Subject: Compact ball screw linear module for our assembly cells

We build bench-top assembly machines and need a short, motor-driven ball screw linear module to position grippers and fixtures. We would take 1,500 a year and aim to pay about 600 euro each, motor included.

We need at least 45 mm of travel at 200 mm/s. The module must push 300 N continuously either way, measured at the tool's mounting face and including any weight it lifts, with 25 kg centred on it. Some modules stand upright with 8 kg, which must not drop when power fails. Positions should repeat within 0.05 mm. Duty is 20 double strokes a minute, 4,000 hours a year, for five years. The air carries dry cardboard dust, no liquids. Greasing must need no dismantling. Our controller wants 24 V NPN signals for home and both limits.

Everything must fit within 230 mm length and 75 mm width (leads aside), 60 mm above our mounting plate's top face and 70 mm below it. Mass: under 2.2 kg.

The plate is 6 mm thick, with eight M3 threads: two rows 15 mm apart, four to a row at 35 mm pitch. It ends 30 mm past the last pair, and the space beyond is free. We can only reach the screws from above.

Our tool plates take four M4 screws, 42 mm across by 30 mm along, and two 3 mm dowels 19 mm apart along one side. They overhang, so nothing may stand above the mounting face. A bracket of ours goes on one end: two M4 screws, 32 mm apart, 13 mm above the plate.

Please use our standard servo: 100 W, 230 V, 0.32 N m, 3,000 rpm, with brake. It is 123.5 mm long and 41.2 mm square at most, with a 30 mm spigot, M4 on a 46 mm circle and an 8 x 25 mm shaft. Its plugs stand out on one side, to 32.5 mm from the axis.

# The design

Heights count from the customer's plate, which is also the rail's underside.

## From the duty to the loads

- Twenty double strokes of 45 mm a minute for 4,000 hours make 0.09 x 20 x 60 x 4,000 / 1,000 = 432 km a year, or 2,160 km in five years.
- The push acts at the tool face, well above any screw, so the guide must take a pitching moment as well as the weight.

## Decisions

**1. The lead comes from the motor.** At 85% efficiency, 300 N from 0.32 N m allows a lead of at most 2 pi x 0.32 x 0.85 / 300 = 5.7 mm. A speed of 200 mm/s at 3,000 rpm needs at least 4 mm. A 12 x 5 screw lies between: 342 N and 250 mm/s.

**2. The motor hangs under the plate.** In line, the 174.5 mm from the far end to the bearing block's outer face plus 123.5 mm of motor make 298 mm. The shortest permitted travel saves only 5 mm of that. Beside the 51 mm body, the motor makes 92 mm of width. Both break the limits. Below the plate there is room, and a belt can pass round the plate's free end.

**3. Belt centres are 57 mm.** The screw lies at 27 mm. Adding the 6 mm plate, half the motor (20.6 mm) and 2 mm of upward movement to slacken the belt gives 55.6 mm. At 57 mm, two 24-tooth pulleys take a 186 mm belt of 3 mm pitch, exactly 62 teeth. The ratio is 1:1, so decision 1 stands. The belt's working pull is 0.32 / 0.01146 = 28 N.

**4. The guide rail is the backbone.** The usual layout puts the rail in an aluminium base. A floor deep enough for M3 threads, 6 mm, would lift the tool face from 54 to 60 mm and use all the height. It would also add a long machined part, which the price argues against. So the 24 x 8.5 mm rail bolts straight to the plate, and the blocks at both ends bolt to the rail. Its low-head screws sit 7.5 mm off centre, so a 2 mm key passes beside the 12 mm ball screw. With strip and carriage cover off, two of the four pairs are free with the carriage at either end.

**5. Two short guide blocks, 31 mm apart.** The push makes 340 x 0.027 = 9.2 N m. One block with 17.7 mm of steel would see about 520 N at its ends. Two blocks share it as a couple of 296 N. With half of a 300 N payload, about a fifth above the brief's 25 kg, that is 446 N on the worse block, against a rating of 2,800 N.

**6. Thrust ends in one block, braced by the side covers.** A matched pair of 8 x 22 x 7 angular contact bearings sits in the drive block. Screws at the rail's height alone would leave the thrust 22.25 mm above them. Two M3 screws at 22 mm height therefore run into the side covers' ends. They carry at most 340 x 22.25 / 17.25 = 439 N, about 220 N each, and one countersunk M3 screw in each cover passes this on to the end block. The other end of the screw runs in a 6 x 15 x 5 bearing that slides in the end block, so the screw can grow.

**7. A stationary steel strip closes the slot.** A rigid shield on the carriage would have to cover the slot at both ends of travel. Even at 45 mm of travel, a slot of 129 mm and 64 mm of movement to the stops make it sweep 129 + 2 x 64 = 257 mm, too long. Instead a 0.15 mm strip lies on magnets and arches through the carriage. At 40 mm radius its strain is 0.15 / 80 = 0.19%. It rides on an acetal guide, and beads under the carriage cover lay it down again.

**8. The carriage reaches through an 18 mm slot.** Its neck is 16 mm wide. Two pads at 54 mm carry the tool plate, and strip and cover pass between them. The belt housing stops at 52 mm, so an overhanging tool plate clears it by 2 mm.

**9. Stopping in three stages.** Travel is 50 mm with 9.5 mm more at each end. Fork sensors slide in a T-slot in the side cover, and a flag on the carriage trips the limits 3.8 to 4 mm before the urethane bumpers. Braking 25 kg from 250 mm/s at 342 N takes 0.78 / 342 = 2.3 mm for the payload alone. Rotor and drive delay add to that.

**10. Grease enters from the side.** A flush nipple in one pad feeds the room behind the ball nut, and drillings lead on into both guide blocks.

## How each family is made at 1,500 a year

- **Side covers, carriage:** aluminium 6063-T6 extrusions, sawn, milled and anodised. One cover profile, alike at both ends, serves both sides, so there is one die for two parts.
- **End block, drive block, belt plate, motor plate:** milled from 6061-T6 flat bar. Bearing seats get lead-ins and are masked for anodising.
- **Belt cover (ABS), carriage cover and strip guide (acetal):** injection moulded, with draft on their walls.
- **Strip clamps, flag, bearing retainer:** laser-cut steel. The flag is bent. This volume does not call for stamping dies.
- **Dust strip:** cut from hard 301 stainless, with both ends cranked.
- **Spacer:** turned, then ground on both faces, because it clamps the bearings square.
- **Bumpers:** cut from urethane tube.
- **Bought:** rail and guide blocks, C7 ball screw, bearings, lock nut, nipple, belt, pulleys, sensors, magnets, fasteners and the customer's servo.

## Building it so that the screw finds its own line

1. Press the nipple into the carriage and screw the carriage to the guide blocks on their rail.
2. Pass the ball screw and nut through it; fit the floating bearing and circlip.
3. Fit the end block with its bumper, dowel and screws. With the carriage near it, tighten the nut's flange; the nut has 0.2 mm of radial play to settle in.
4. Fit the drive block with its bumper, then bearings, retainer, spacer, lock nut and locking screw.
5. Fit the belt plate. Tighten the rail's end screws with the carriage at the drive end, which centres the block.
6. Glue the magnets into the side covers and bolt these on.
7. Put pulley and motor plate on the motor and mount it. Slide on the screw's pulley with the belt, tension it and close the cover.
8. Fit strip guide, strip, clamps and carriage cover, then sensors and flag.

## Against the brief

| Target | Verdict |
|---|---|
| 45 mm travel, 200 mm/s | Met: 50 mm, 250 mm/s |
| 300 N | To be tested: 342 N at 85% efficiency, less the drag of seals, strip and belt |
| 25 kg, five years | Guide: (2,800 / 446)^3 x 50 = 12,400 km, about half that for blocks set close. Screw: (3,800 / 340)^3 x 5 = 7,000 km. Both exceed 2,160 km. Bearings, belt and strip to be tested |
| 8 kg held upright | To be tested; the load puts 78 x 0.005 / 2 pi = 0.06 N m on the brake |
| Repeat within 0.05 mm | To be tested |
| Dust | To be tested |
| Greasing without dismantling | Met by the side nipple; how the grease divides between nut and guide blocks is to be tested |
| Home and limit signals | Met: three 24 V NPN sensors |
| 230 x 75 mm | Met: 207.5 x 64.7 mm over the sensors |
| 60 mm above, 70 mm below | Met: 54 mm; 62.5 mm, or 63.5 mm with the motor fully lowered |
| 2.2 kg | Met: about 1.9 kg |
| Plate, tool, bracket and motor interfaces; nothing above the tool face | Met: rail holes 15 x 35 mm; tool M4 42 x 30 mm, dowels 19 mm apart; bracket M4 32 mm apart at 13 mm; motor seat 30 mm, M4 on 46 mm. The highest part, the flag's screw, ends at 53.65 mm, under the 54 mm face |
| 600 euro | Not costed: quotes at 1,500 a year are needed before release. Served by having no base, one cover profile, a C7 screw and laser-cut small parts |

Weak spots:

- Greasing is due about every 100 km, some four times a year.
- The limits leave little braking distance at full speed, so a late stop uses the bumpers. This stays open: the full stop, with rotor and drive delay, must be worked out. If it exceeds 3.8 mm, all three sensors must move inward, by up to 5.5 mm.
- The strip is meant to keep out dust, not water. Its clearance over the carriage, estimated at 0.7 mm, needs testing.
- Only 1 mm of aluminium, and 0.5 mm at the lead-in, separates the retainer's threads from the bearing seat. If the seat measures out of round with the screws tight, the holes must move outward.

For upright modules:

- A ball screw runs back under load, so an upright axis depends on its brake and on the belt between brake and screw. If the belt breaks, the load falls, so the module's instructions, still to be written, must call for a guard that keeps hands from under it in operation, and for a prop under it before anyone reaches in. Both stand in the customer's cell and not on the module, because their shape follows the tool and nothing may stand above the tool face. The customer has yet to agree to provide them; failing that, the screw needs a brake of its own.

design.py (build123d, millimetres) builds the pieces and their assembly, and ends with product, the parts list, where each made piece names the folder of its shop programs. Its other words: bodies: what moves as one, the first standing still; joins: how the copies of a body hold; joints: a tree, each at 0 in the pose drawn; holds_by: the pair that keeps a setting, or hand, or load; stops: copies that meet at the end of a range; couples: gears, screws, belts and cables; order: each copy with the way it comes from, and how far; show: about six seconds of the product at work; stands: false if it is held, hung or bolted down; mounted: what a wall, door or bench holds; bends: pressed aside as the other moves; part_of: the larger machine; in_place: wound, tied or threaded where it sits; carries: the load of its use; yearly: how many are made in a year; spec: the ratings, loads, sizes and flows of such a product; harnesses: wires and cables with their ends, holds and runs, cut to length. Part 1 of 2:

FILE: design.py
"""Enclosed ball screw linear module, 51 wide, with its servo motor folded underneath."""

from math import cos, pi, radians, sin, sqrt, tan
from typing import NamedTuple

from build123d import *


# x runs across, y from the far end to the drive; heights count from the rail's underside.
RAIL_Z = 62.5  # the rail's underside above the motor's lowest plug
STROKE = 50
OVERTRAVEL = 9.5  # at each end, up to the bumpers; the limits switch about 4 before them
HOME_OFF = 2.5  # the carriage stands this far short of its stroke's drive end
TRAVEL = [HOME_OFF - STROKE - OVERTRAVEL, HOME_OFF + OVERTRAVEL]
AXIS = 27  # height of the ball screw
CENTRES = 57  # from the screw down to the motor

# Wide miniature rail 12 with two short blocks, which take the thrust's moment as a couple
RAIL_W, RAIL_H, RAIL_L = 24, 8.5, STROKE + 106
# Low-head screws DIN 7984 M3 bolt it down from above: with the strip lifted, their key passes beside the ball screw
MOUNT_X, MOUNT_PITCH, MOUNT_ROWS, MOUNT_SINK = 7.5, 35, 4, 2.2
RAIL_SCREW_X, RAIL_SCREW_H, RAIL_THREAD = 6, 4.75, 8  # M4 in its drive end
GUIDE_W, GUIDE_H, GUIDE_L, GUIDE_STEEL, GUIDE_GAP = 40, 14, 30.5, 17.7, 3.4
GUIDE_HOLES, GUIDE_THREAD = (28, 31), 3.6  # across a block, and from block to block

# Body
BODY_W, BODY_BOTTOM, BODY_TOP, BOTTOM_R, TOP_R = 51, 1.5, 42, 3.5, 2
END_L, END_R, END_CHAMFER, END_GAP, DRIVE_L = 7.2, 4, 1, 0.3, 11
END_HOLE_X, END_HOLE_H = 16, 13
NOTCH_W, NOTCH_H = 5.5, 7  # lets nuts into the T-slot
TENON_W, TENON_TOP, END_TENON, DRIVE_TENON = 37.6, 39.5, 13.3, 9  # the blocks reach in under the side covers
TENON_LIFT = GUIDE_H + 0.5  # the guide blocks run in under the drive block's tenon
FOOT_X, FOOT_Y, FOOT_SINK, DOWEL, DOWEL_SEAT, DOWEL_IN = 7, 6, 4.5, 3, 2.98, 4  # the end block's screws and dowel
RAIL_Y = END_L + END_GAP
RAIL_END = RAIL_Y + RAIL_L
PLATE_Y = RAIL_END + DRIVE_L
HOME_Y = RAIL_END - 48  # the carriage's middle

# Side covers; they are bolted to the drive block's face and brace it against the thrust
SIDE_WALL, SIDE_FLOOR, SIDE_TOP_R = 1.8, 1.3, 1.5
TIE_X, TIE_H, TIE_BOSS, TIE_SLIT, TIE_THREAD = 21, 22, 5.5, 1.2, 11.5  # open screw port for M3
SLOT_H, SLOT_MOUTH, SLOT_ROOM, SLOT_LIP, SLOT_DEPTH, SLOT_WALL = 32.5, 3.4, 6.2, 1.5, 5.1, 1.3  # T-slot for M3 square nuts, 5.5 across
FLUTE_HS, FLUTE_W, FLUTE_DEPTH = (13.5, 25.5), 2, 0.4
OPENING, SIDE_SCREW_X, SIDE_SCREW_Y, MAGNET_W, MAGNET_T = 18, 16, 4.5, 3, 1

# Ball screw 12 x 5 and its bearings
SCREW_D, LEAD, JOURNAL, DRIVE_END, TAIL, FLAT = 12, 5, 8, 6, 6, 0.5
NUT_D, NUT_L, FLANGE_D, FLANGE_T, FLANGE_FLATS, NUT_PCD, NUT_SINK = 22, 22, 36, 6, 23, 29, 3.2
FIXED_D, FIXED_W, FIXED_SHOULDER, FIXED_PROUD = 22, 7, 17, 0.3  # sealed 708s, matched face to face: the preload is ground in, so their rings are clamped solid
FLOAT_D, FLOAT_W, FLOAT_Y, FLOAT_BORE = 15, 5, 13, 10  # 696
CLIP_T, CLIP_GROOVE, CLIP_FREE = 0.7, 5.7, 5.6  # DIN 471, 6 x 0.7, which springs onto its groove's floor
RETAINER_W, RETAINER_H, RETAINER_R, RETAINER_T, RETAINER_BORE, RETAINER_HOLES = 31, 29, 4, 4, 17, (21, 17)
SPACER_D, SPACER_BORE, SPACER_L = 11.6, 8.1, 1.5
LOCK_AF, LOCK_L, LOCK_SET_Z, LOCK_FACE, LOCK_BEVEL = 14, 6.5, 4.2, 13.6, 30  # bearing lock nut M8 x 1
BRASS_SET_L, BRASS_D, BRASS_OUT, BRASS_IN = 4, 1.4, 0.7, 0.8  # its set screw has a brass tip
BUMPER_D, BUMPER_BORE, BUMPER_L, BUMPER_SEAT, BUMPER_SINK = 23, 16, 7.5, 22, 2.5  # urethane of 90 Shore A
LEAD_IN = 0.5  # at the mouths of the seats
SPACER_Y = PLATE_Y + FIXED_PROUD
FIXED_Y = SPACER_Y - 2 * FIXED_W
LOCK_Y = SPACER_Y + SPACER_L

# Carriage
CAR_W, CAR_L, CAR_TOP, PAD_W, WING_H = 50, 44, 54, 8, 43
CORE_W, CORE_TOP, NOSE_L, NOSE_TOP, NECK_W, PASSAGE = 36, 38.8, 5, 40, 16, 13  # the nut housing, longer at the flange
NUT_FLOAT, NUT_ROOM = 0.2, 33  # the nut finds its place on the screw; the room behind it holds grease
NOSE_Y = CAR_L / 2 + NOSE_L
BED_W, BED_H, LEDGE_H = 24, 47, 48.5  # the strip's channel
RELIEF_W, RELIEF_Y, RELIEF_H, RELIEF_R = 33, 13, 44.2, 4.5  # its ends are cut away under the strip
CAR_SEAT_H = 36  # counterbores for the screws into the guide blocks
# Grease goes from a nipple in the right-hand pad to the room behind the nut, and from there down into both guide blocks
NIPPLE_D, NIPPLE_L, NIPPLE_H = 5, 5, 46.5
GREASE_Y, GREASE_H, GREASE_D, RISER_D, RISER_TOP = 3.5, 45.2, 2, 3, 45.6
GROOVE_H, GROOVE_W, GROOVE_DEPTH = 47.7, 1.7, 1.5
KEY_W, KEY_H = 12.4, 51.5  # notch for the flag in either pad
PAD_X = (CAR_W - PAD_W) / 2
PAD_PITCH, PAD_DOWEL_PITCH, PAD_DOWEL_DEPTH = 30, 19, 6

# Carriage cover and strip guide; the cover's heights count from its rim
HOOD_W, HOOD_L, HOOD_CORNER, HOOD_RIM, HOOD_RISE, HOOD_ARCH, HOOD_EDGE = 50.6, 73, 10, 44, 9.4, 88, 1
HOOD_WALL, HOOD_DRAFT, HOOD_PLAY = 1.5, 2, 0.25
RIB_W, RIB_TOP = 6, 9.5
SHOE_W, SHOE_L, SHOE_DROP, SHOE_RIB = 27, 5, 0.5, 1.2
BEAD_W, BEAD_DROP = 0.9, 1.25  # a round bead under each shoe lays the strip on its magnets
HOOD_SCREW_X, HOOD_SEAT, HOOD_SEAT_D = 14.3, 8, 5.4
SADDLE_W, SADDLE_L, PEG_D, PEG_L, PEG_PITCH = 23, 25, 3, 3, 16  # pegs locate the strip guide and the strip holds it down

# Dust strip and its clamps
STRIP_W, STRIP_T, TAB_W, TAB_L, TAIL_L = 23, 0.15, 17, 10, 2.7
CRANK_R, CRANK_RUN, CRANK_PLAY = 1, 1.5, 0.8  # the drive end slides under its clamp, so the strip is laid taut and then clamped
ARCH_TOP, ARCH_R, ARCH_SLOPE = 49.8, 40, 16  # the line that the strip takes over its guide
CLAMP_L, CLAMP_T, CLAMP_R = 7.4, 2.5, 2
END_CLAMP_X, END_CLAMP_Y, CLAMP_ROOM = 4.5, 8.3, 4.3
DRIVE_CLAMP_X, DRIVE_CLAMP_Y, DRIVE_CLAMP_W = 15, PLATE_Y - 4, 37

# Belt housing; heights count from the screw's axis, but those of the rebate and the slide screws from the motor's
CASE_W, CASE_L, CASE_TOP, CASE_R, PLATE_T = 49.5, 104.5, 25, 2, 7.5
CASE_MID = CASE_TOP - CASE_L / 2
MOUNT_L, MOUNT_PROUD = 45, 2.5
REBATE, REBATE_TOP, TAKE_UP = 3, 22, 2  # the motor plate slides in a rebate to tension the belt
WINDOW_PLAY, SHAFT_WINDOW, PLATE_SINK, SLIDE_X, SLIDE_H = 0.5, 27, 3.5, 18.3, 7
PLATE_SCREW_X, PLATE_SCREW_H, RAIL_SINK = 20, 10, 4.2
LID_H, LID_DRAFT, LID_EDGE, LID_CROWN, LID_WALL = 25.5, 3, 5, (130, 900), 2
LID_SCREW_X, LID_SCREW_Y, LID_SEAT, LID_RECESS_R, LID_BOSS_R = 20.5, 48, 14, 3.5, 3.1
MOTOR_Y = PLATE_Y - MOUNT_PROUD

# HTD 3M belt drive, 1:1; the hubs point opposite ways, so that the belt runs near the screw's bearings
TEETH, TOOTH_PITCH, BELT_W, PULLEY_OD = 24, 3, 9, 22.16
HUB_D, HUB_L, RIM_D, RIM_T, PULLEY_FACE = 16, 7.5, 26, 1.2, 10.3
PULLEY_Y = LOCK_Y + LOCK_L + 0.2
PULLEY_L = HUB_L + 2 * RIM_T + PULLEY_FACE
BELT_Y = PULLEY_Y + RIM_T + PULLEY_FACE / 2

# Servo 40 with brake
MOTOR_SQ, REAR_SQ, MOTOR_L, MOTOR_PCD = 40, 41.2, 123.5, 46
MOTOR_FLANGE, PILOT_D, PILOT_L, SHAFT_D, SHAFT_L = 5, 30, 2.5, 8, 25  # standard flange and shaft
REAR_L, ENCODER_L, TIE_DEPTH = 30, 19, 26.5
MOTOR_BOLT = MOTOR_PCD / 2 / sqrt(2)

# Fork sensors and flag; a sensor's heights count from the T-slot
SENSOR_YS = (HOME_Y - STROKE - 9.2, HOME_Y - 12, HOME_Y + 14)  # far limit, home, near limit
SENSOR_W, SENSOR_T, SENSOR_H, SENSOR_FOOT, SENSOR_OFF, FORK_W, FORK_DEPTH = 13.4, 6.4, 22.2, 6.4, 0.3, 5, 9
EAR_L, EAR_H, EAR_T, EAR_PITCH, LAMP, LAMP_X = 26, 6.2, 3, 19.5, 3, 5.6
PLUG_W, PLUG_T, PLUG_L, PLUG_X, PLUG_Y = 11.4, 5.5, 16.3, 7.7, 0.8
SLOT_NUT, SLOT_NUT_T, WASHER_T = 5.5, 2.4, 0.5
LEAD_X, LEAD_H = -53.5, 1.5  # the leads turn outward here, on the cable's least bend radius
FLAG_W, FLAG_T, FLAG_BEND, FLAG_TAIL, FLAG_REACH, FLAG_DROP, FLAG_CORNER = 12, 0.5, 0.5, 3.7, 11.1, 11, 1

# ISO metric threads and screws
PITCH = {2.5: 0.45, 3: 0.5, 4: 0.7, 5: 0.8}
CLEAR = {2.5: 2.9, 3: 3.4, 4: 4.5}
KEY = {2.5: 1.5, 3: 2, 4: 2.5}
SINK_D = {3: 5.8, 4: 7.5}  # counterbores
SINK_RATIO, DRILL_POINT = 2.24, 140  # ISO 10642 head over thread; carbide drills

UP, DOWN, FORE, AFT, LEFT, RIGHT = (0, 0, 1), (0, 0, -1), (0, -1, 0), (0, 1, 0), (-1, 0, 0), (1, 0, 0)
ABOVE, BELOW = (Align.CENTER, Align.CENTER, Align.MIN), (Align.CENTER, Align.CENTER, Align.MAX)
STANDING = (Align.CENTER, Align.MIN)


class Holes(NamedTuple):
    """Like holes in one face: thread or bore, its depth, the way the face looks, and their mouths."""

    d: float
    depth: float
    face: tuple
    spots: list


def both(v):
    return (-v, v)


NUT_SPOTS = [(x, h) for x in both(NUT_PCD / 2 * cos(radians(30))) for h in both(NUT_PCD / 2 * sin(radians(30)))]
RETAINER_SPOTS = [(x, h) for x in both(RETAINER_HOLES[0] / 2) for h in both(RETAINER_HOLES[1] / 2)]
GUIDE_SPOTS = [(x, y) for x in both(GUIDE_HOLES[0] / 2) for y in both(GUIDE_HOLES[1] / 2)]
SLIDE_SPOTS = [(x, h) for x in both(SLIDE_X) for h in both(SLIDE_H)]
LID_SPOTS = [(x, y) for x in both(LID_SCREW_X) for y in both(LID_SCREW_Y)]
PLATE_SPOTS = [(x, PLATE_SCREW_H) for x in both(PLATE_SCREW_X)]
TIE_SPOTS = [(x, TIE_H - AXIS) for x in both(TIE_X)]
RAIL_SPOTS = [(x, RAIL_SCREW_H - AXIS) for x in both(RAIL_SCREW_X)]

END_FACE_TAPS = Holes(4, 8, FORE, [(x, 0, END_HOLE_H) for x in both(END_HOLE_X)])
END_FOOT_TAPS = Holes(4, 7.5, DOWN, [(x, RAIL_Y + FOOT_Y, RAIL_H) for x in both(FOOT_X)])
END_SIDE_TAPS = Holes(3, 6.5, UP, [(x, RAIL_Y + SIDE_SCREW_Y, TENON_TOP) for x in both(SIDE_SCREW_X)])
END_CLAMP_TAPS = Holes(2.5, 6.5, UP, [(x, END_CLAMP_Y, TENON_TOP) for x in both(END_CLAMP_X)])
END_DOWEL = Holes(DOWEL_SEAT, DOWEL_IN + 0.5, DOWN, [(0, RAIL_Y + FOOT_Y, RAIL_H)])
DRIVE_SIDE_TAPS = END_SIDE_TAPS._replace(spots=[(x, -SIDE_SCREW_Y, TENON_TOP) for x in both(SIDE_SCREW_X)])
DRIVE_CLAMP_TAPS = END_CLAMP_TAPS._replace(spots=[(x, DRIVE_CLAMP_Y - RAIL_END, TENON_TOP) for x in both(DRIVE_CLAMP_X)])
DRIVE_FACE_TAPS = Holes(3, 7, AFT, [(x, DRIVE_L, AXIS + h) for x, h in RETAINER_SPOTS + PLATE_SPOTS])
NUT_TAPS = Holes(3, 6.5, FORE, [(x, -NOSE_Y, AXIS + h) for x, h in NUT_SPOTS])
NIPPLE_SEAT = Holes(NIPPLE_D - 0.03, NIPPLE_L + 0.5, RIGHT, [(CAR_W / 2, GREASE_Y, NIPPLE_H)])
PAD_TAPS = Holes(4, 7, UP, [(x, y, CAR_TOP) for x in both(PAD_X) for y in both(PAD_PITCH / 2)])
PAD_DOWELS = Holes(DOWEL, PAD_DOWEL_DEPTH, UP, [(PAD_X, y, CAR_TOP) for y in both(PAD_DOWEL_PITCH / 2)])
FLAG_TAP = Holes(3, 5.5, UP, [(-PAD_X, 0, KEY_H)])
HOOD_TAPS = Holes(2.5, LEDGE_H - WING_H + 1, UP, [(x, 0, LEDGE_H) for x in both(HOOD_SCREW_X)])
PEG_HOLES = Holes(PEG_D, PEG_L + 0.5, UP, [(0, y, BED_H) for y in both(PEG_PITCH / 2)])
LID_TAPS = Holes(3, PLATE_T + 1, UP, [(x, CASE_MID + y, PLATE_T) for x, y in LID_SPOTS])
MOTOR_TAPS = Holes(4, MOUNT_PROUD + REBATE + 1.5, DOWN, [(x, y, 0) for x in both(MOTOR_BOLT) for y in both(MOTOR_BOLT)])
SLIDE_TAPS = Holes(3, MOUNT_PROUD + REBATE + 1, DOWN, [(x, y, 0) for x, y in SLIDE_SPOTS])


def point_length(d):
    return d / 2 / tan(radians(DRILL_POINT / 2))


def pilot(holes, reamed=False):
    """Diameter and full depth of the drill that goes before the tap or reamer."""
    return (round(holes.d - 0.2, 1), holes.depth + 0.6) if reamed else (holes.d - PITCH[holes.d], holes.depth + 2 * PITCH[holes.d])


def cut_drilled(spots, face, d, depth):
    with Locations(*[Plane(spot, z_dir=face) for spot in spots]):
        Cylinder(d / 2, depth, align=BELOW, mode=Mode.SUBTRACT)
        with Locations((0, 0, -depth)):
            Cone(0, d / 2, point_length(d), align=BELOW, mode=Mode.SUBTRACT)


def cut_holes(*groups, reamed=False):
    """Tapped or reamed holes, each with its drilled end."""
    for holes in groups:
        with Locations(*[Plane(spot, z_dir=holes.face) for spot in holes.spots]):
            Cylinder(holes.d / 2, holes.depth, align=BELOW, mode=Mode.SUBTRACT)
        cut_drilled(holes.spots, holes.face, *pilot(holes, reamed))


def cut_bores(y, face, *steps):
    """Bores (diameter, depth) on the screw's axis."""
    with Locations(Plane((0, y, AXIS), z_dir=face)):
        for d, depth in steps:
            Cylinder(d / 2, depth, align=BELOW, mode=Mode.SUBTRACT)


def cut_seat(y, face, d, depth):
    """A seat on the screw's axis, with its lead-in."""
    with Locations(Plane((0, y, AXIS), z_dir=face)):
        Cylinder(d / 2, depth, align=BELOW, mode=Mode.SUBTRACT)
        Cone(d / 2, d / 2 + LEAD_IN, LEAD_IN, align=BELOW, mode=Mode.SUBTRACT)


def rounded(corners):
    """The face inside corners (u, v, radius)."""
    with BuildSketch() as face:
        Polygon(*[c[:2] for c in corners], align=None)
        for u, v, r in corners:
            if r:
                fillet(face.vertices().sort_by_distance((u, v))[0], r)
    return face.sketch


def mirrored(half):
    return half + [(-u, v, r) for u, v, r in half[::-1]]


def oblong(w, h, r, u=0, v=0):
    """Corners of a rounded rectangle about (u, v); a slot or a circle if r is half its width."""
    return [(u + a * w / 2, v + b * h / 2, r) for a, b in ((1, -1), (1, 1), (-1, 1), (-1, -1))]


def station(y):
    """The plane across the module at y."""
    return Plane.XZ.offset(-y)


def turned(*outline):
    """A round part from its outline (radius, z)."""
    with BuildPart() as part:
        with BuildSketch(Plane.XZ):
            Polygon(*outline, align=None)
        revolve(axis=Axis.Z)
    return part.part


def make_ring(d, bore, length):
    return turned((bore / 2, 0), (d / 2, 0), (d / 2, length), (bore / 2, length))


# ---------------------------------------------------------------- body

BODY_OUTLINE = mirrored([(BODY_W / 2, BODY_BOTTOM, BOTTOM_R), (BODY_W / 2, BODY_TOP, TOP_R)])
END_TENON_OUTLINE, DRIVE_TENON_OUTLINE = (mirrored([(TENON_W / 2, h, 1), (TENON_W / 2, TENON_TOP, 1)]) for h in (RAIL_H, TENON_LIFT))


def make_end_block():
    with BuildPart() as block:
        with BuildSketch(station(0)):
            Polygon(*[c[:2] for c in BODY_OUTLINE], align=None)
        extrude(amount=END_L, dir=AFT)
        fillet(block.faces().sort_by(Axis.Y)[0].edges().sort_by(Axis.Z)[1:], END_R)
        with BuildSketch(station(0)):
            add(rounded(BODY_OUTLINE))
        extrude(amount=END_L, dir=AFT, mode=Mode.INTERSECT)
        with BuildSketch(Plane.YZ):
            Polygon((0, BODY_BOTTOM), (END_CHAMFER, BODY_BOTTOM), (0, BODY_BOTTOM + END_CHAMFER), align=None)
        extrude(amount=BODY_W, both=True, mode=Mode.SUBTRACT)
        with BuildSketch(station(0)):
            with Locations(*[(x, SLOT_H) for x in both(BODY_W / 2)]):
                Rectangle(2 * NOTCH_W, NOTCH_H)
        extrude(amount=END_L, dir=AFT, mode=Mode.SUBTRACT)
        with BuildSketch(station(END_L)):
            add(rounded(END_TENON_OUTLINE))
        extrude(amount=END_TENON, dir=AFT)
        with BuildSketch(Plane.XY.offset(TENON_TOP)):  # room for the strip's clamp
            with Locations((0, CLAMP_ROOM)):
                RectangleRounded(OPENING, CLAMP_L, CLAMP_R, align=STANDING)
        extrude(amount=BODY_TOP, mode=Mode.SUBTRACT)
        cut_seat(END_L + END_TENON, AFT, BUMPER_SEAT, BUMPER_SINK)
        cut_seat(END_L + END_TENON - BUMPER_SINK, AFT, FLOAT_D, FLOAT_BORE - BUMPER_SINK)
        cut_holes(END_FACE_TAPS, END_FOOT_TAPS, END_SIDE_TAPS, END_CLAMP_TAPS)
        cut_holes(END_DOWEL, reamed=True)
    return block.part


def make_drive_block():
    """Clamped between the belt plate and the ends of rail and side covers; the screws' play lets it be set to the ball screw."""
    with BuildPart() as block:
        with BuildSketch(station(0)):
            add(rounded(BODY_OUTLINE))
            with Locations((0, TENON_TOP)):  # room for the strip's clamp
                Rectangle(TENON_W, BODY_TOP, align=STANDING, mode=Mode.SUBTRACT)
        extrude(amount=DRIVE_L, dir=AFT)
        with BuildSketch(station(0)):
            add(rounded(DRIVE_TENON_OUTLINE))
        extrude(amount=DRIVE_TENON, dir=FORE)
        cut_seat(DRIVE_L, AFT, FIXED_D, PLATE_Y - FIXED_Y)
        cut_seat(-DRIVE_TENON, FORE, BUMPER_SEAT, BUMPER_SINK)
        cut_bores(DRIVE_L, AFT, (FIXED_SHOULDER, DRIVE_L + DRIVE_TENON))
        for d, spots in ((3, TIE_SPOTS), (4, RAIL_SPOTS)):
            cut_drilled([(x, 0, AXIS + h) for x, h in spots], FORE, CLEAR[d], DRIVE_L)
        cut_holes(DRIVE_FACE_TAPS, DRIVE_SIDE_TAPS, DRIVE_CLAMP_TAPS)
    return block.part


def side_section():
    """The right-hand side cover's extrusion, from the rail's edge up the outside and down the inside."""
    out, wall, lip, floor = BODY_W / 2, BODY_W / 2 - SIDE_WALL, BODY_W / 2 - SLOT_LIP, BODY_W / 2 - SLOT_DEPTH
    toe, edge, back, r = RAIL_W / 2 + 0.3, OPENING / 2, floor - SLOT_WALL, 0.3
    corners = [(toe, BODY_BOTTOM, r), (out, BODY_BOTTOM, BOTTOM_R)]
    for h in FLUTE_HS:
        corners += [(out, h - FLUTE_W / 2, 0), (out - FLUTE_DEPTH, h - FLUTE_W / 2, 0), (out - FLUTE_DEPTH, h + FLUTE_W / 2, 0), (out, h + FLUTE_W / 2, 0)]
    slot = [(out, SLOT_MOUTH / 2), (lip, SLOT_MOUTH / 2), (lip, SLOT_ROOM / 2), (floor, SLOT_ROOM / 2)]
    corners += [(x, SLOT_H - h, r) for x, h in slot] + [(x, SLOT_H + h, r) for x, h in slot[::-1]]
    corners += [(out, BODY_TOP, SIDE_TOP_R), (edge + MAGNET_W, BODY_TOP, r), (edge + MAGNET_W, BODY_TOP - MAGNET_T, 0), (edge, BODY_TOP - MAGNET_T, r), (edge, TENON_TOP, r)]
    low, high = (SLOT_H + h for h in both(SLOT_ROOM / 2 + SLOT_WALL))
    corners += [(wall, TENON_TOP, 1), (wall, high, 1), (back, high, 1), (back, low, 1), (wall, low, 1)]
    low, high = (TIE_H + h for h in both(TIE_BOSS / 2))
    corners += [(wall, high, 1), (back, high, 1), (back, low, 1), (wall, low, 1)]
    with BuildSketch() as section:
        add(rounded(corners + [(wall, BODY_BOTTOM + SIDE_FLOOR, BOTTOM_R - SIDE_WALL), (toe, BODY_BOTTOM + SIDE_FLOOR, r)]))
        with Locations((TIE_X, TIE_H)):
            Circle((3 - PITCH[3]) / 2, mode=Mode.SUBTRACT)
            Rectangle(TIE_BOSS, TIE_SLIT, align=(Align.MAX, Align.CENTER), mode=Mode.SUBTRACT)
    return section.sketch


SIDE_SPOTS = [(SIDE_SCREW_X, y, BODY_TOP) for y in both(RAIL_L / 2 - SIDE_SCREW_Y)]
TIE_TAPS = [Holes(3, TIE_THREAD, face, [(TIE_X, face[1] * RAIL_L / 2, TIE_H)]) for face in (FORE, AFT)]


def make_side_cover():
    """Alike at both ends, so that one piece serves both sides."""
    with BuildPart() as cover:
        with BuildSketch(Plane.XZ):
            add(side_section())
        extrude(amount=RAIL_L / 2, both=True)
        with Locations(*SIDE_SPOTS):
            CounterSinkHole(CLEAR[3] / 2, SINK_RATIO * 3 / 2, BODY_TOP - TENON_TOP, 90)
        with Locations(*[Plane(tap.spots[0], z_dir=tap.face) for tap in TIE_TAPS]):
            Hole(3 / 2, TIE_THREAD)
    return cover.part


def make_bumper():
    return make_ring(BUMPER_D, BUMPER_BORE, BUMPER_L)


# ---------------------------------------------------------------- carriage


def carriage_section(stock=0):
    """The carriage's extrusion, with stock on its foot and pads."""
    core, neck, out, pad, bed = CORE_W / 2, NECK_W / 2, CAR_W / 2, CAR_W / 2 - PAD_W, BED_W / 2
    lower = [(core, GUIDE_H - stock, 0), (core, CORE_TOP, 1), (neck, CORE_TOP, 0.5), (neck, WING_H, 0.5), (out, WING_H, 0.4)]
    return rounded(mirrored(lower + [(out, CAR_TOP + stock, 0), (pad, CAR_TOP + stock, 0), (pad, LEDGE_H, 0.2), (bed, LEDGE_H, 0.4), (bed, BED_H, 0.4)]))


def make_carriage():
    with BuildPart() as carriage:
        with BuildSketch(station(-NOSE_Y)):
            add(carriage_section())
        extrude(amount=NOSE_L + CAR_L, dir=AFT)
        with Locations((0, -NOSE_Y, NOSE_TOP)):
            Box(CAR_W, 2 * NOSE_L, CAR_TOP, align=ABOVE, mode=Mode.SUBTRACT)
        cut_bores(-NOSE_Y, FORE, (NUT_D + 2 * NUT_FLOAT, NUT_ROOM), (PASSAGE, NOSE_L + CAR_L))
        with Locations((0, 0, KEY_H)):
            Box(CAR_W, KEY_W, CAR_TOP, align=ABOVE, mode=Mode.SUBTRACT)
        with Locations(*[(0, y, GROOVE_H) for y in both(CAR_L / 2)]):
            Box(CAR_W, 2 * GROOVE_DEPTH, GROOVE_W, align=ABOVE, mode=Mode.SUBTRACT)
        with BuildSketch(Plane.XY.offset(RELIEF_H)):
            with GridLocations(0, 2 * RELIEF_Y + CAR_L, 1, 2):
                RectangleRounded(RELIEF_W, CAR_L, RELIEF_R)
        extrude(amount=CAR_TOP, mode=Mode.SUBTRACT)
        with Locations(*[(x, y, CAR_TOP) for x, y in GUIDE_SPOTS]):
            CounterBoreHole(CLEAR[3] / 2, SINK_D[3] / 2, CAR_TOP - CAR_SEAT_H)
        cut_holes(NUT_TAPS, PAD_TAPS, FLAG_TAP, HOOD_TAPS)
        cut_holes(PAD_DOWELS, PEG_HOLES, reamed=True)
        with Locations(Plane(NIPPLE_SEAT.spots[0], z_dir=RIGHT)):
            for d, depth in (NIPPLE_SEAT[:2], pilot(NIPPLE_SEAT, reamed=True)):
                Hole(d / 2, depth)
        cut_drilled([(CAR_W / 2, GREASE_Y, GREASE_H)], RIGHT, GREASE_D, CAR_W / 2)
        cut_drilled([(0, GREASE_Y, GUIDE_H)], DOWN, RISER_D, RISER_TOP - GUIDE_H)
        cut_drilled([(0, -GREASE_Y, GUIDE_H)], DOWN, RISER_D, AXIS - GUIDE_H)
    return carriage.part


HOOD_X, HOOD_Y = CAR_W / 2 - PAD_W - HOOD_PLAY, CAR_L / 2 + HOOD_PLAY  # the cut-outs for the pads


def hood_form(inset):
    """The carriage cover as a solid, or with its wall as inset the room under it."""
    with BuildPart() as form:
        with BuildSketch():
            RectangleRounded(HOOD_W - 2 * inset, HOOD_L - 2 * inset, HOOD_CORNER - inset)
        extrude(amount=HOOD_RISE + 1, taper=HOOD_DRAFT)
        with Locations((0, 0, HOOD_RISE - HOOD_ARCH)):
            Cylinder(HOOD_ARCH - inset, 2 * HOOD_W, rotation=(0, 90, 0), mode=Mode.INTERSECT)
        if not inset:
            fillet(form.faces().sort_by(Axis.Z)[-1].edges(), HOOD_EDGE)
        with BuildSketch():
            with GridLocations(2 * HOOD_X - RIB_W, 0, 2, 1):
                Rectangle(RIB_W - 2 * inset + 0.3, 2 * (HOOD_Y - inset) + 0.3)
        extrude(amount=RIB_TOP - inset, taper=1)
        with BuildSketch():
            with GridLocations(2 * HOOD_X + HOOD_W, 0, 2, 1):
                Rectangle(HOOD_W, 2 * HOOD_Y)
        extrude(amount=RIB_TOP + 1, taper=-1, mode=Mode.SUBTRACT)
    return form.part


def shoe_outlines():
    with BuildSketch() as shoes:
        with GridLocations(0, HOOD_L - SHOE_L, 1, 2):
            Rectangle(SHOE_W, SHOE_L)
        with GridLocations(0, HOOD_L - SHOE_L + 2 * SHOE_RIB, 1, 2):  # cored out to a bar with two cheeks
            RectangleRounded(SHOE_W - 2 * SHOE_RIB, SHOE_L, 0.6, mode=Mode.SUBTRACT)
    return shoes.sketch


def hood_room():
    with BuildPart() as room:
        add(hood_form(HOOD_WALL))
        extrude(shoe_outlines(), amount=HOOD_RISE / 2, taper=-1, mode=Mode.SUBTRACT)
        for rise, width in ((LEDGE_H - HOOD_RIM, 2 * HOOD_SCREW_X - STRIP_W - 0.8), (HOOD_SEAT - HOOD_WALL, HOOD_SEAT_D + 2 * HOOD_WALL)):
            with BuildSketch(Plane.XY.offset(rise)):  # screw bosses
                with GridLocations(2 * HOOD_SCREW_X, 0, 2, 1):
                    RectangleRounded(width, HOOD_SEAT_D + 2 * HOOD_WALL, 1)
            extrude(amount=RIB_TOP, taper=-1, mode=Mode.SUBTRACT)
    return room.part


def make_carriage_cover():
    with BuildPart() as cover:
        add(hood_form(0))
        add(hood_room(), mode=Mode.SUBTRACT)
        extrude(shoe_outlines(), amount=-SHOE_DROP, taper=10)  # the shoes that lay the strip down
        with BuildSketch(Plane.YZ):
            with GridLocations(HOOD_L - 2 * SHOE_L + SHOE_RIB, 0, 2, 1):
                SlotOverall(2 * BEAD_DROP, BEAD_W, 90)
        extrude(amount=STRIP_W / 2, both=True)
        with Locations(*[(x, 0, HOOD_SEAT) for x in both(HOOD_SCREW_X)]):
            Cone(HOOD_SEAT_D / 2, HOOD_SEAT_D / 2 + 0.1, 2, align=ABOVE, mode=Mode.SUBTRACT)
            Hole(CLEAR[2.5] / 2)
    return cover.part


def make_strip_guide():
    with BuildPart() as guide:
        with BuildSketch():
            RectangleRounded(SADDLE_W, SADDLE_L, 2)
        extrude(amount=ARCH_TOP - BED_H + 1, taper=2)
        with Locations((0, 0, ARCH_TOP - BED_H - ARCH_R)):
            Cylinder(ARCH_R, 2 * SADDLE_W, rotation=(0, 90, 0), mode=Mode.INTERSECT)
        with GridLocations(0, PEG_PITCH, 1, 2):
            Cylinder(PEG_D / 2 - 0.1, PEG_L, align=BELOW)
        chamfer(guide.edges().group_by(Axis.Z)[0], 0.3)
    return guide.part


def make_flag():
    """Its origin is the screw hole in its underside."""
    with BuildPart() as flag:
        with BuildSketch(Plane.XZ):
            inner, low = FLAG_T - FLAG_REACH, FLAG_T - FLAG_DROP
            add(rounded([(FLAG_TAIL, 0, 0), (FLAG_TAIL, FLAG_T, 0), (-FLAG_REACH, FLAG_T, FLAG_BEND + FLAG_T), (-FLAG_REACH, low, 0), (inner, low, 0), (inner, 0, FLAG_BEND)]))
        extrude(amount=FLAG_W / 2, both=True)
        fillet(flag.edges().filter_by(Axis.X).group_by(Axis.Z)[0], FLAG_CORNER)
        Hole(CLEAR[3] / 2)
    return flag.part


# ---------------------------------------------------------------- dust strip


def strip_path():
    """Corners (y, height, radius) of the strip's underside: cranked down under each clamp, sprung over the carriage."""
    end, drive = END_CLAMP_Y + CLAMP_L / 2 + CRANK_PLAY, DRIVE_CLAMP_Y - CLAMP_L / 2 - CRANK_PLAY
    apex = ARCH_TOP + ARCH_R / cos(radians(ARCH_SLOPE)) - ARCH_R
    foot = (apex - BODY_TOP) / tan(radians(ARCH_SLOPE))
    return [
        (END_CLAMP_Y - TAIL_L, TENON_TOP, 0), (end, TENON_TOP, CRANK_R + STRIP_T), (end + CRANK_RUN, BODY_TOP, CRANK_R),
        (HOME_Y - foot, BODY_TOP, ARCH_R), (HOME_Y, apex, ARCH_R), (HOME_Y + foot, BODY_TOP, ARCH_R),
        (drive - CRANK_RUN, BODY_TOP, CRANK_R), (drive, TENON_TOP, CRANK_R + STRIP_T), (DRIVE_CLAMP_Y + TAIL_L, TENON_TOP, 0),
    ]


def make_dust_strip():
    path = strip_path()
    with BuildPart() as strip:
        with BuildSketch(Plane.YZ):
            with BuildLine():
                FilletPolyline(*[c[:2] for c in path], radius=[c[2] for c in path[1:-1]])
                offset(amount=STRIP_T, side=Side.LEFT)
            make_face()
        extrude(amount=STRIP_W / 2, both=True)
        with BuildSketch():  # the far end narrows to pass between the side covers
            with Locations((0, path[0][0])):
                Rectangle(STRIP_W, TAB_L, align=STANDING)
                Rectangle(TAB_W, TAB_L, align=STANDING, mode=Mode.SUBTRACT)
            with Locations(*[(x, END_CLAMP_Y) for x in both(END_CLAMP_X)]):
                Circle(CLEAR[2.5] / 2)
        extrude(amount=CAR_TOP, mode=Mode.SUBTRACT)
    return strip.part


def make_clamp(width, screw_x):
    with BuildPart() as clamp:
        with BuildSketch():
            RectangleRounded(width, CLAMP_L, CLAMP_R)
        extrude(amount=CLAMP_T)
        with Locations(*[(x, 0, CLAMP_T) for x in both(screw_x)]):
            CounterSinkHole(CLEAR[2.5] / 2, SINK_RATIO * 2.5 / 2, counter_sink_angle=90)
    return clamp.part


def make_end_clamp():
    return make_clamp(TAB_W, END_CLAMP_X)


def make_drive_clamp():
    return make_clamp(DRIVE_CLAMP_W, DRIVE_CLAMP_X)


# ---------------------------------------------------------------- fixed bearing and belt housing


RETAINER_OUTLINE = oblong(RETAINER_W, RETAINER_H, RETAINER_R)


def make_retainer():
    with BuildPart() as retainer:
        with BuildSketch():
            add(rounded(RETAINER_OUTLINE))
        extrude(amount=RETAINER_T)
        Hole(RETAINER_BORE / 2)
        with Locations(*RETAINER_SPOTS):
            Hole(CLEAR[3] / 2)
    return retainer.part


def make_spacer():
    return make_ring(SPACER_D, SPACER_BORE, SPACER_L)


CASE_OUTLINE = oblong(CASE_W, CASE_L, CASE_R, 0, CASE_MID)
WINDOW = oblong(RETAINER_W + 2 * WINDOW_PLAY, RETAINER_H + 2 * WINDOW_PLAY, RETAINER_R + WINDOW_PLAY)
SHAFT_SLOT = (0, TAKE_UP / 2 - CENTRES)
SLIDE_SLOTS, SLIDE_TRAVEL = [(x, h - CENTRES + TAKE_UP / 4) for x, h in SLIDE_SPOTS], 1.5 * TAKE_UP
PLATE_HOLES = {3: (PLATE_SPOTS + TIE_SPOTS, PLATE_SINK), 4: (RAIL_SPOTS, RAIL_SINK)}
MOUNT_OUTLINE = mirrored([(CASE_W / 2, -MOUNT_L / 2, CASE_R), (CASE_W / 2, MOUNT_L / 2, 0)])


def make_belt_plate():
    with BuildPart() as plate:
        with BuildSketch():
            add(rounded(CASE_OUTLINE))
            add(rounded(WINDOW), mode=Mode.SUBTRACT)
            with Locations(SHAFT_SLOT):
                SlotCenterToCenter(TAKE_UP, SHAFT_WINDOW, 90, mode=Mode.SUBTRACT)
            with Locations(*SLIDE_SLOTS):
                SlotCenterToCenter(SLIDE_TRAVEL, CLEAR[3], 90, mode=Mode.SUBTRACT)
        extrude(amount=PLATE_T)
        with Locations((0, REBATE_TOP - CENTRES)):
            Box(CASE_W, CASE_L, REBATE, align=(Align.CENTER, Align.MAX, Align.MIN), mode=Mode.SUBTRACT)
        for d, (spots, sink) in PLATE_HOLES.items():
            with Locations(*[(x, h, PLATE_T) for x, h in spots]):
                CounterBoreHole(CLEAR[d] / 2, SINK_D[d] / 2, sink)
        cut_holes(LID_TAPS)
    return plate.part


def make_motor_plate():
    """Servo 40 input: seat 30 H7, M4 on a circle of 46."""
    with BuildPart() as plate:
        with BuildSketch():
            add(rounded(MOUNT_OUTLINE))
            Circle(PILOT_D / 2, mode=Mode.SUBTRACT)
        extrude(amount=MOUNT_PROUD + REBATE)
        with Locations((0, REBATE_TOP - TAKE_UP, MOUNT_PROUD)):
            Box(CASE_W, MOUNT_L, REBATE, align=(Align.CENTER, Align.MIN, Align.MIN), mode=Mode.SUBTRACT)
        cut_holes(MOTOR_TAPS, SLIDE_TAPS)
    return plate.part


def cut_lid_corners(z, r, taper):
    """Takes the four corners off from z upward, as far in as r about each screw."""
    with BuildSketch(Plane.XY.offset(z)) as corners:
        with GridLocations(2 * (LID_SCREW_X - r) + 20, 2 * (LID_SCREW_Y - r) + 20, 2, 2):
            RectangleRounded(20, 20, r)
    extrude(corners.sketch, amount=LID_H, taper=-taper, mode=Mode.SUBTRACT)


def lid_form(inset):
    """The belt cover as a solid, or with its wall as inset the room in it."""
    across, along = LID_CROWN
    with BuildPart() as form:
        with BuildSketch():
            Rectangle(CASE_W - 2 * inset, CASE_L - 2 * inset)
        extrude(amount=LID_H + 1, taper=LID_DRAFT)
        with Locations((0, 0, LID_H - along)):
            Torus(along - across, across - inset, rotation=(0, 90, 0), mode=Mode.INTERSECT)
        fillet(form.faces().sort_by(Axis.Z)[-1].edges(), LID_EDGE - inset)
        cut_lid_corners(LID_SEAT - inset, LID_RECESS_R + inset, 1.5)
    return form.part


def lid_room():
    """The room in the belt cover and its screw holes, all formed by the mould's core."""
    with BuildPart() as room:
        add(lid_form(LID_WALL))
        cut_lid_corners(0, LID_BOSS_R, 1)
        fillet(room.edges().filter_by_position(Axis.Z, 1, LID_H), 0.6)
        with Locations(*LID_SPOTS):
            Cone(CLEAR[3] / 2 + 0.15, CLEAR[3] / 2, LID_SEAT, align=ABOVE)
    return room.part


def make_belt_cover():
    with BuildPart() as cover:
        add(lid_form(0))
        fillet(cover.edges().filter_by_position(Axis.Z, 1, LID_SEAT / 2 + 0.1), CASE_R)
        add(lid_room(), mode=Mode.SUBTRACT)
    return cover.part


# ---------------------------------------------------------------- bought units


def rail_section(play):
    w, waist, h = RAIL_W / 2 + play, RAIL_W / 2 - 0.8 + play, RAIL_H + play
    return rounded(mirrored([(w, 0, 0.5), (w, 4.6, 0), (waist, 5.4, 0), (waist, 6.2, 0), (w, 7, 0), (w, h, 0.4)]))


def make_rail():
    with BuildPart() as rail:
        with BuildSketch(Plane.XZ):
            add(rail_section(0))
        extrude(amount=RAIL_L, dir=AFT)
        with Locations((0, RAIL_L / 2, RAIL_H)):
            with GridLocations(2 * MOUNT_X, MOUNT_PITCH, 2, MOUNT_ROWS):
                CounterBoreHole(CLEAR[3] / 2, SINK_D[3] / 2, MOUNT_SINK)
        with Locations(Plane((0, FOOT_Y, 0), x_dir=RIGHT, z_dir=DOWN)):
            Hole(DOWEL / 2)
            with GridLocations(2 * FOOT_X, 0, 2, 1):
                CounterBoreHole(CLEAR[4] / 2, SINK_D[4] / 2, FOOT_SINK)
        cut_holes(Holes(4, RAIL_THREAD, AFT, [(x, RAIL_L, RAIL_SCREW_H) for x in both(RAIL_SCREW_X)]))
    return rail.part


def make_guide_block():
    with BuildPart() as block:
        with Locations((0, 0, GUIDE_GAP)):
            Box(GUIDE_W, GUIDE_STEEL, GUIDE_H - GUIDE_GAP, align=ABOVE)
            Box(GUIDE_W - 1, GUIDE_L, GUIDE_H - GUIDE_GAP - 0.5, align=ABOVE)  # return caps and wipers
        with Locations((0, GUIDE_HOLES[1] / 2 - GREASE_Y, GUIDE_H)):  # the grease port in its inner cap, with a seal
            Cylinder(RISER_D / 2 + 1, 1, align=BELOW)
            Hole(GREASE_D / 2)
        with BuildSketch(Plane.XZ):
            add(rail_section(0.1))
        extrude(amount=GUIDE_L, both=True, mode=Mode.SUBTRACT)
        with Locations(*[(x, 0, GUIDE_H) for x in both(GUIDE_HOLES[0] / 2)]):
            Hole(3 / 2, GUIDE_THREAD)
    return block.part


def make_nipple():
    """Flush with z = 0: a funnel, shut by a sprung ball."""
    r = NIPPLE_D / 2
    with BuildPart() as nipple:
        add(turned((1.4, -NIPPLE_L), (r - 0.2, -NIPPLE_L), (r, 0.6 - NIPPLE_L), (r, 0), (r - 0.5, 0), (1, -0.8), (1.4, -1.4)))
        with Locations((0, 0, -1.5)):
            Sphere(1.3)
    return nipple.part


def cut_flat(d, z, length):
    with Locations((d / 2 - FLAT, 0, z)):
        Box(d, d, length, align=(Align.MIN, Align.CENTER, Align.MIN), mode=Mode.SUBTRACT)


def make_ball_screw():
    """Along z from the fixed bearings' shoulder, with the drive end above."""
    tail, relief, drive = FLOAT_Y + FLOAT_W - FIXED_Y, LOCK_Y - FIXED_Y - 0.5, PULLEY_Y - FIXED_Y
    groove = tail - FLOAT_W - CLIP_T - 0.1
    with BuildPart() as screw:
        for d, start, end in (
            (TAIL, groove - 1, groove), (CLIP_GROOVE, groove, tail - FLOAT_W), (TAIL, tail - FLOAT_W, tail), (TAIL + 2.5, tail, tail + 1),
            (SCREW_D, tail + 1, 0), (JOURNAL, 0, relief), (JOURNAL - 1.4, relief, relief + 1), (JOURNAL, relief + 1, drive), (DRIVE_END, drive, drive + PULLEY_L),
        ):
            with Locations((0, 0, start)):
                Cylinder(d / 2, end - start, align=ABOVE)
        chamfer(screw.edges().group_by(Axis.Z)[0] + screw.edges().group_by(Axis.Z)[-1], 0.3)
        cut_flat(DRIVE_END, drive + 1, PULLEY_L)
    return screw.part


def make_ball_nut():
    """Its flange seats at z = 0, its body lies below."""
    with BuildPart() as nut:
        Cylinder(FLANGE_D / 2, FLANGE_T, align=ABOVE)
        Box(FLANGE_D, FLANGE_FLATS, FLANGE_T, align=ABOVE, mode=Mode.INTERSECT)
        with Locations(*[(x, y, FLANGE_T) for x, y in NUT_SPOTS]):
            CounterBoreHole(CLEAR[3] / 2, SINK_D[3] / 2, NUT_SINK)
        Cylinder(NUT_D / 2, NUT_L, align=BELOW)
        chamfer(nut.edges().group_by(Axis.Z)[0], 0.8)
        Hole(SCREW_D / 2)
    return nut.part


BALL_D, BALL_R = 4, (JOURNAL + FIXED_D) / 4
INNER_D, SEAL_T = 2 * BALL_R - 2.4, 0.6


def make_angular_outer_ring():
    with BuildPart() as ring:
        back, front = BALL_R + 0.8, BALL_R + 1.9
        add(turned((back, 0), (FIXED_D / 2, 0), (FIXED_D / 2, FIXED_W), (front, FIXED_W), (front, FIXED_W / 2), (back, FIXED_W / 2)))
        with Locations((0, 0, FIXED_W / 2)):
            Torus(BALL_R, 0.52 * BALL_D, mode=Mode.SUBTRACT)
        with Locations((0, 0, 0.2), (0, 0, FIXED_W - SEAL_T - 0.2)):  # its two seals
            add(make_ring(FIXED_D - 1, INNER_D + 0.2, SEAL_T))
    return ring.part


def make_angular_inner_ring():
    with BuildPart() as ring:
        add(make_ring(INNER_D, JOURNAL, FIXED_W))
        with Locations((0, 0, FIXED_W / 2)):
            with PolarLocations(BALL_R, 8):
                Sphere(BALL_D / 2)
    return ring.part


def make_lock_nut():
    with BuildPart() as nut:
        with BuildSketch():
            RegularPolygon(LOCK_AF / 2, 6, major_radius=False)
        extrude(amount=LOCK_L)
        r, rise = LOCK_FACE / 2, 2 * tan(radians(LOCK_BEVEL))
        add(turned((JOURNAL / 2, 0), (r, 0), (r + 2, rise), (r + 2, LOCK_L - rise), (r, LOCK_L), (JOURNAL / 2, LOCK_L)), mode=Mode.INTERSECT)
        with Locations(Plane((0, 0, LOCK_SET_Z), z_dir=AFT)):
            Cylinder(3 / 2, LOCK_AF, align=ABOVE, mode=Mode.SUBTRACT)
    return nut.part


def make_radial_outer_ring():
    return make_ring(FLOAT_D, 9.3, FLOAT_W)


def make_radial_inner_ring():
    return make_ring(8.9, TAIL, FLOAT_W)


def make_circlip():
    r = CLIP_FREE / 2
    with BuildPart() as clip:
        with BuildSketch():
            with Locations((0, 0.25)):
                Circle(r + 1.05)
            with Locations((0, -r - 1)):
                RectangleRounded(6.3, 2.8, 0.8)
                Rectangle(1.5, 4, mode=Mode.SUBTRACT)
                with GridLocations(3.9, 0, 2, 1):
                    Circle(0.6, mode=Mode.SUBTRACT)
            Circle(r, mode=Mode.SUBTRACT)
        extrude(amount=CLIP_T)
    return clip.part


def make_pulley(bore, flanges):
    with BuildPart() as pulley:
        Cylinder(HUB_D / 2, HUB_L, align=ABOVE)
        with Locations(*[(0, 0, z) for z in (HUB_L, PULLEY_L - RIM_T)[:flanges]]):
            Cylinder(RIM_D / 2, RIM_T, align=ABOVE)
        with BuildSketch(Plane.XY.offset(HUB_L + RIM_T)):
            Circle(PULLEY_OD / 2)
            with PolarLocations(PULLEY_OD / 2, TEETH, 180 / TEETH):
                SlotOverall(2.6, 2, mode=Mode.SUBTRACT)
        extrude(amount=PULLEY_FACE)
        Hole(bore / 2)
        with Locations(*[Plane((0, 0, HUB_L / 2), z_dir=way) for way in ((1, 0, 0), (0, 1, 0))]):
            Cylinder(4 / 2, HUB_D, align=ABOVE, mode=Mode.SUBTRACT)
    return pulley.part


def make_belt():
    """Round the screw's pulley at the origin and the motor's below it."""
    pitch_d = TEETH * TOOTH_PITCH / pi
    with BuildPart() as belt:
        with BuildSketch():
            with Locations((0, -CENTRES / 2)):
                SlotCenterToCenter(CENTRES, pitch_d + 1.6, 90)
                SlotCenterToCenter(CENTRES, PULLEY_OD, 90, mode=Mode.SUBTRACT)
            teeth = [Pos(x, -TOOTH_PITCH * (k + 0.5)) for x in both(PULLEY_OD / 2 - 0.25) for k in range(CENTRES // TOOTH_PITCH)]
            teeth += [Pos(0, -CENTRES * (k >= TEETH / 2)) * Rot(0, 0, 360 * (k + 0.5) / TEETH) * Pos(PULLEY_OD / 2 - 0.25, 0) for k in range(TEETH)]
            with Locations(*teeth):
                Circle(0.85)
        extrude(amount=BELT_W / 2, both=True)
    return belt.part


# The motor's sockets and plugs: (left, right, top, bottom, from, to, bevel on the left)
ENCODER_PLUG, BRAKE_PLUG, POWER_PLUG = (-11, -0.8, -27.5, -32.5, 107, 121, 1.7), (-17, -2, -20, -27, 80, 94, 1.6), (-1.5, 13.9, -23.4, -29, 60, 76, 0)
MOTOR_BLOCKS = [(-18.7, 8.7, -18.6, -22, 104.5, MOTOR_L, 0), (-15.4, 5.5, -22, -27.5, 106, 122, 2.1), (-2, 20.2, -20, -23.4, 58, 78, 0), ENCODER_PLUG, BRAKE_PLUG, POWER_PLUG]


def make_motor():
    """Its flange seats at z = 0, its body lies above."""
    edge, corner = REAR_SQ / 2, (Align.MIN, Align.MIN, Align.MAX)
    with BuildPart() as motor:
        Box(MOTOR_SQ, MOTOR_SQ, MOTOR_L - REAR_L, align=ABOVE)
        Cylinder(PILOT_D / 2 - 0.01, PILOT_L, align=BELOW)
        with Locations((0, 0, MOTOR_L - REAR_L)):
            with PolarLocations(MOTOR_PCD / 2, 2, 45, rotate=False):
                Box(8, 8, MOTOR_L - REAR_L - MOTOR_FLANGE, align=BELOW, mode=Mode.SUBTRACT)  # room for the screws
                Hole(CLEAR[4] / 2)
            Box(REAR_SQ, REAR_SQ, REAR_L, align=ABOVE)
        for turn in (0, 180):  # reliefs in the encoder cover
            for u, v, w, h, depth in ((14.3, 14.3, 7, 7, REAR_L), (14.3, 7.8, 7, 7, TIE_DEPTH)):
                with Locations(Rot(0, 0, turn) * Pos(u, v, MOTOR_L)):
                    Box(w, h, depth, align=corner, mode=Mode.SUBTRACT)
        for u, v, w, h, depth in ((-edge, 12.7, 7.3, 8, ENCODER_L), (-13.3, 15.2, 6.6, 6, TIE_DEPTH), (13.3, -edge, 8, 7.6, ENCODER_L), (15.2, -13, 6, 6.4, TIE_DEPTH)):
            with Locations((u, v, MOTOR_L)):
                Box(w, h, depth, align=corner, mode=Mode.SUBTRACT)
        with Locations((-9.8, 17.5, MOTOR_L - TIE_DEPTH), (17.5, -9.8, MOTOR_L - TIE_DEPTH)):
            Cylinder(3.15, TIE_DEPTH, align=ABOVE, mode=Mode.SUBTRACT)
        with Locations(*[(u, v, MOTOR_L - TIE_DEPTH) for u, v in ((-9.8, 17.5), (17.5, -9.8), (16.8, 10.9), (-16.8, -10.9))]):
            Cylinder(2.95, 2.5, align=ABOVE)  # heads of the tie screws
        for left, right, top, bottom, start, end, bevel in MOTOR_BLOCKS:
            with BuildSketch(Plane.XZ.offset(-top)):
                Polygon((left, start), (right, start), (right, end), (left + bevel, end), *[(left, end - bevel)] * bool(bevel), align=None)
            extrude(amount=top - bottom, dir=FORE)
        Hole(SHAFT_D / 2 + 0.1, MOTOR_L / 2)
    return motor.part


def make_motor_shaft():
    """With a flat; it points along z from the flange's face."""
    with BuildPart() as shaft:
        with Locations((0, 0, SHAFT_L)):
            Cylinder(SHAFT_D / 2, SHAFT_L + MOTOR_L / 2 - 1, align=BELOW)
        cut_flat(SHAFT_D, 4, SHAFT_L)
    return shaft.part

def make_sensor():
    """Its ears seat at x = 0, its fork stands out toward -x."""
    middle = -SENSOR_OFF - SENSOR_W / 2
    with BuildPart() as sensor:
        with Locations((middle, 0, -SENSOR_FOOT)):
            Box(SENSOR_W, SENSOR_T, SENSOR_H, align=ABOVE)
        with Locations((middle, 0, SENSOR_H - SENSOR_FOOT)):
            Box(FORK_W, SENSOR_T, FORK_DEPTH, align=BELOW, mode=Mode.SUBTRACT)
        with BuildSketch(Plane.YZ):
            Rectangle(EAR_L, EAR_H)
            with GridLocations(EAR_PITCH, 0, 2, 1):
                SlotOverall(4.2, CLEAR[3], mode=Mode.SUBTRACT)
        extrude(amount=-EAR_T)
        with Locations((-1.3, 0, -SENSOR_FOOT)):  # the tab that keys the plug
            Box(1.4, PLUG_T, 3.7, align=BELOW)
        with Locations((-LAMP_X, -SENSOR_T / 2, 0)):
            Box(LAMP, 2, LAMP, mode=Mode.SUBTRACT)
    return sensor.part


def make_sensor_lamp():
    with BuildPart() as lamp:
        with Locations((-LAMP_X, 0.5 - SENSOR_T / 2, 0)):
            Box(LAMP, 1, LAMP)
    return lamp.part


def make_sensor_plug():
    with BuildPart() as plug:
        with Locations((-PLUG_X, PLUG_Y, -SENSOR_FOOT)):
            Box(PLUG_W, PLUG_T, PLUG_L, align=BELOW)
            chamfer(plug.edges().filter_by(Axis.Z).group_by(Axis.X)[0].sort_by(Axis.Y)[0], 1.5, 0.1)
            with Locations((-PLUG_W / 2, 1.5)):
                Box(0.6, PLUG_T - 3, PLUG_L, align=BELOW)
    return plug.part


def make_magnet():
    with BuildPart() as magnet:
        Box(MAGNET_W, RAIL_L, MAGNET_T, align=BELOW)
    return magnet.part


def make_screw(d, length, head, key):
    """A screw with a hexagon socket, under a head of this outline (radius, z)."""
    with BuildPart() as screw:
        add(turned((0, -length), (0.38 * d, -length), (d / 2, 0.12 * d - length), *head, (0, head[-1][1])))
        with BuildSketch(Plane.XY.offset(head[-1][1])):
            RegularPolygon(key / 2, 6, major_radius=False)
        extrude(amount=-0.4 * d, mode=Mode.SUBTRACT)
    return screw.part


def make_cap_screw(d, length):
    r = {3: 5.5, 4: 7}[d] / 2
    return make_screw(d, length, [(d / 2, 0), (r, 0), (r, 0.9 * d), (0.9 * r, d)], KEY[d] + 0.5)


def make_button_screw(d, length):
    r, h = {2.5: (4.7 / 2, 1.4), 3: (5.7 / 2, 1.65)}[d]
    return make_screw(d, length, [(d / 2, 0), (r, 0), (r, 0.15 * h), (0.88 * r, 0.48 * h), (0.68 * r, 0.8 * h), (0.45 * r, h)], KEY[d])


def make_countersunk_screw(d, length):
    return make_screw(d, length, [(d / 2, (1 - SINK_RATIO) * d / 2), (SINK_RATIO * d / 2, 0)], KEY[d])


def make_set_screw(d, length):
    return make_screw(d, length, [(d / 2, 0)], d / 2)


def make_brass_tip():
    with BuildPart() as tip:
        Cylinder(BRASS_D / 2, BRASS_OUT + BRASS_IN, align=ABOVE)
    return tip.part


def make_lock_screw():
    """The end of its brass tip lies at z = 0."""
    with BuildPart() as screw:
        with Locations((0, 0, BRASS_SET_L)):
            add(make_set_screw(3, BRASS_SET_L - BRASS_OUT))
        add(make_brass_tip(), mode=Mode.SUBTRACT)
    return screw.part


def make_square_nut():
    with BuildPart() as nut:
        Box(SLOT_NUT, SLOT_NUT, SLOT_NUT_T, align=BELOW)
        Hole(3 / 2)
    return nut.part


def make_dowel():
    with BuildPart() as pin:
        Cylinder(DOWEL / 2, 12, align=ABOVE)
        chamfer(pin.edges().filter_by(GeomType.CIRCLE), 0.3)
    return pin.part


# ---------------------------------------------------------------- assembly


def point(x, y, h):
    return [x, y, RAIL_Z + h]


def at(x=0, y=0, h=0):
    return Pos(*point(x, y, h))


def aft(y, x=0, h=AXIS):
    """A place whose z looks toward the drive end, with its y upward."""
    return at(x, y, h) * Rot(0, 0, 180) * Rot(90, 0, 0)
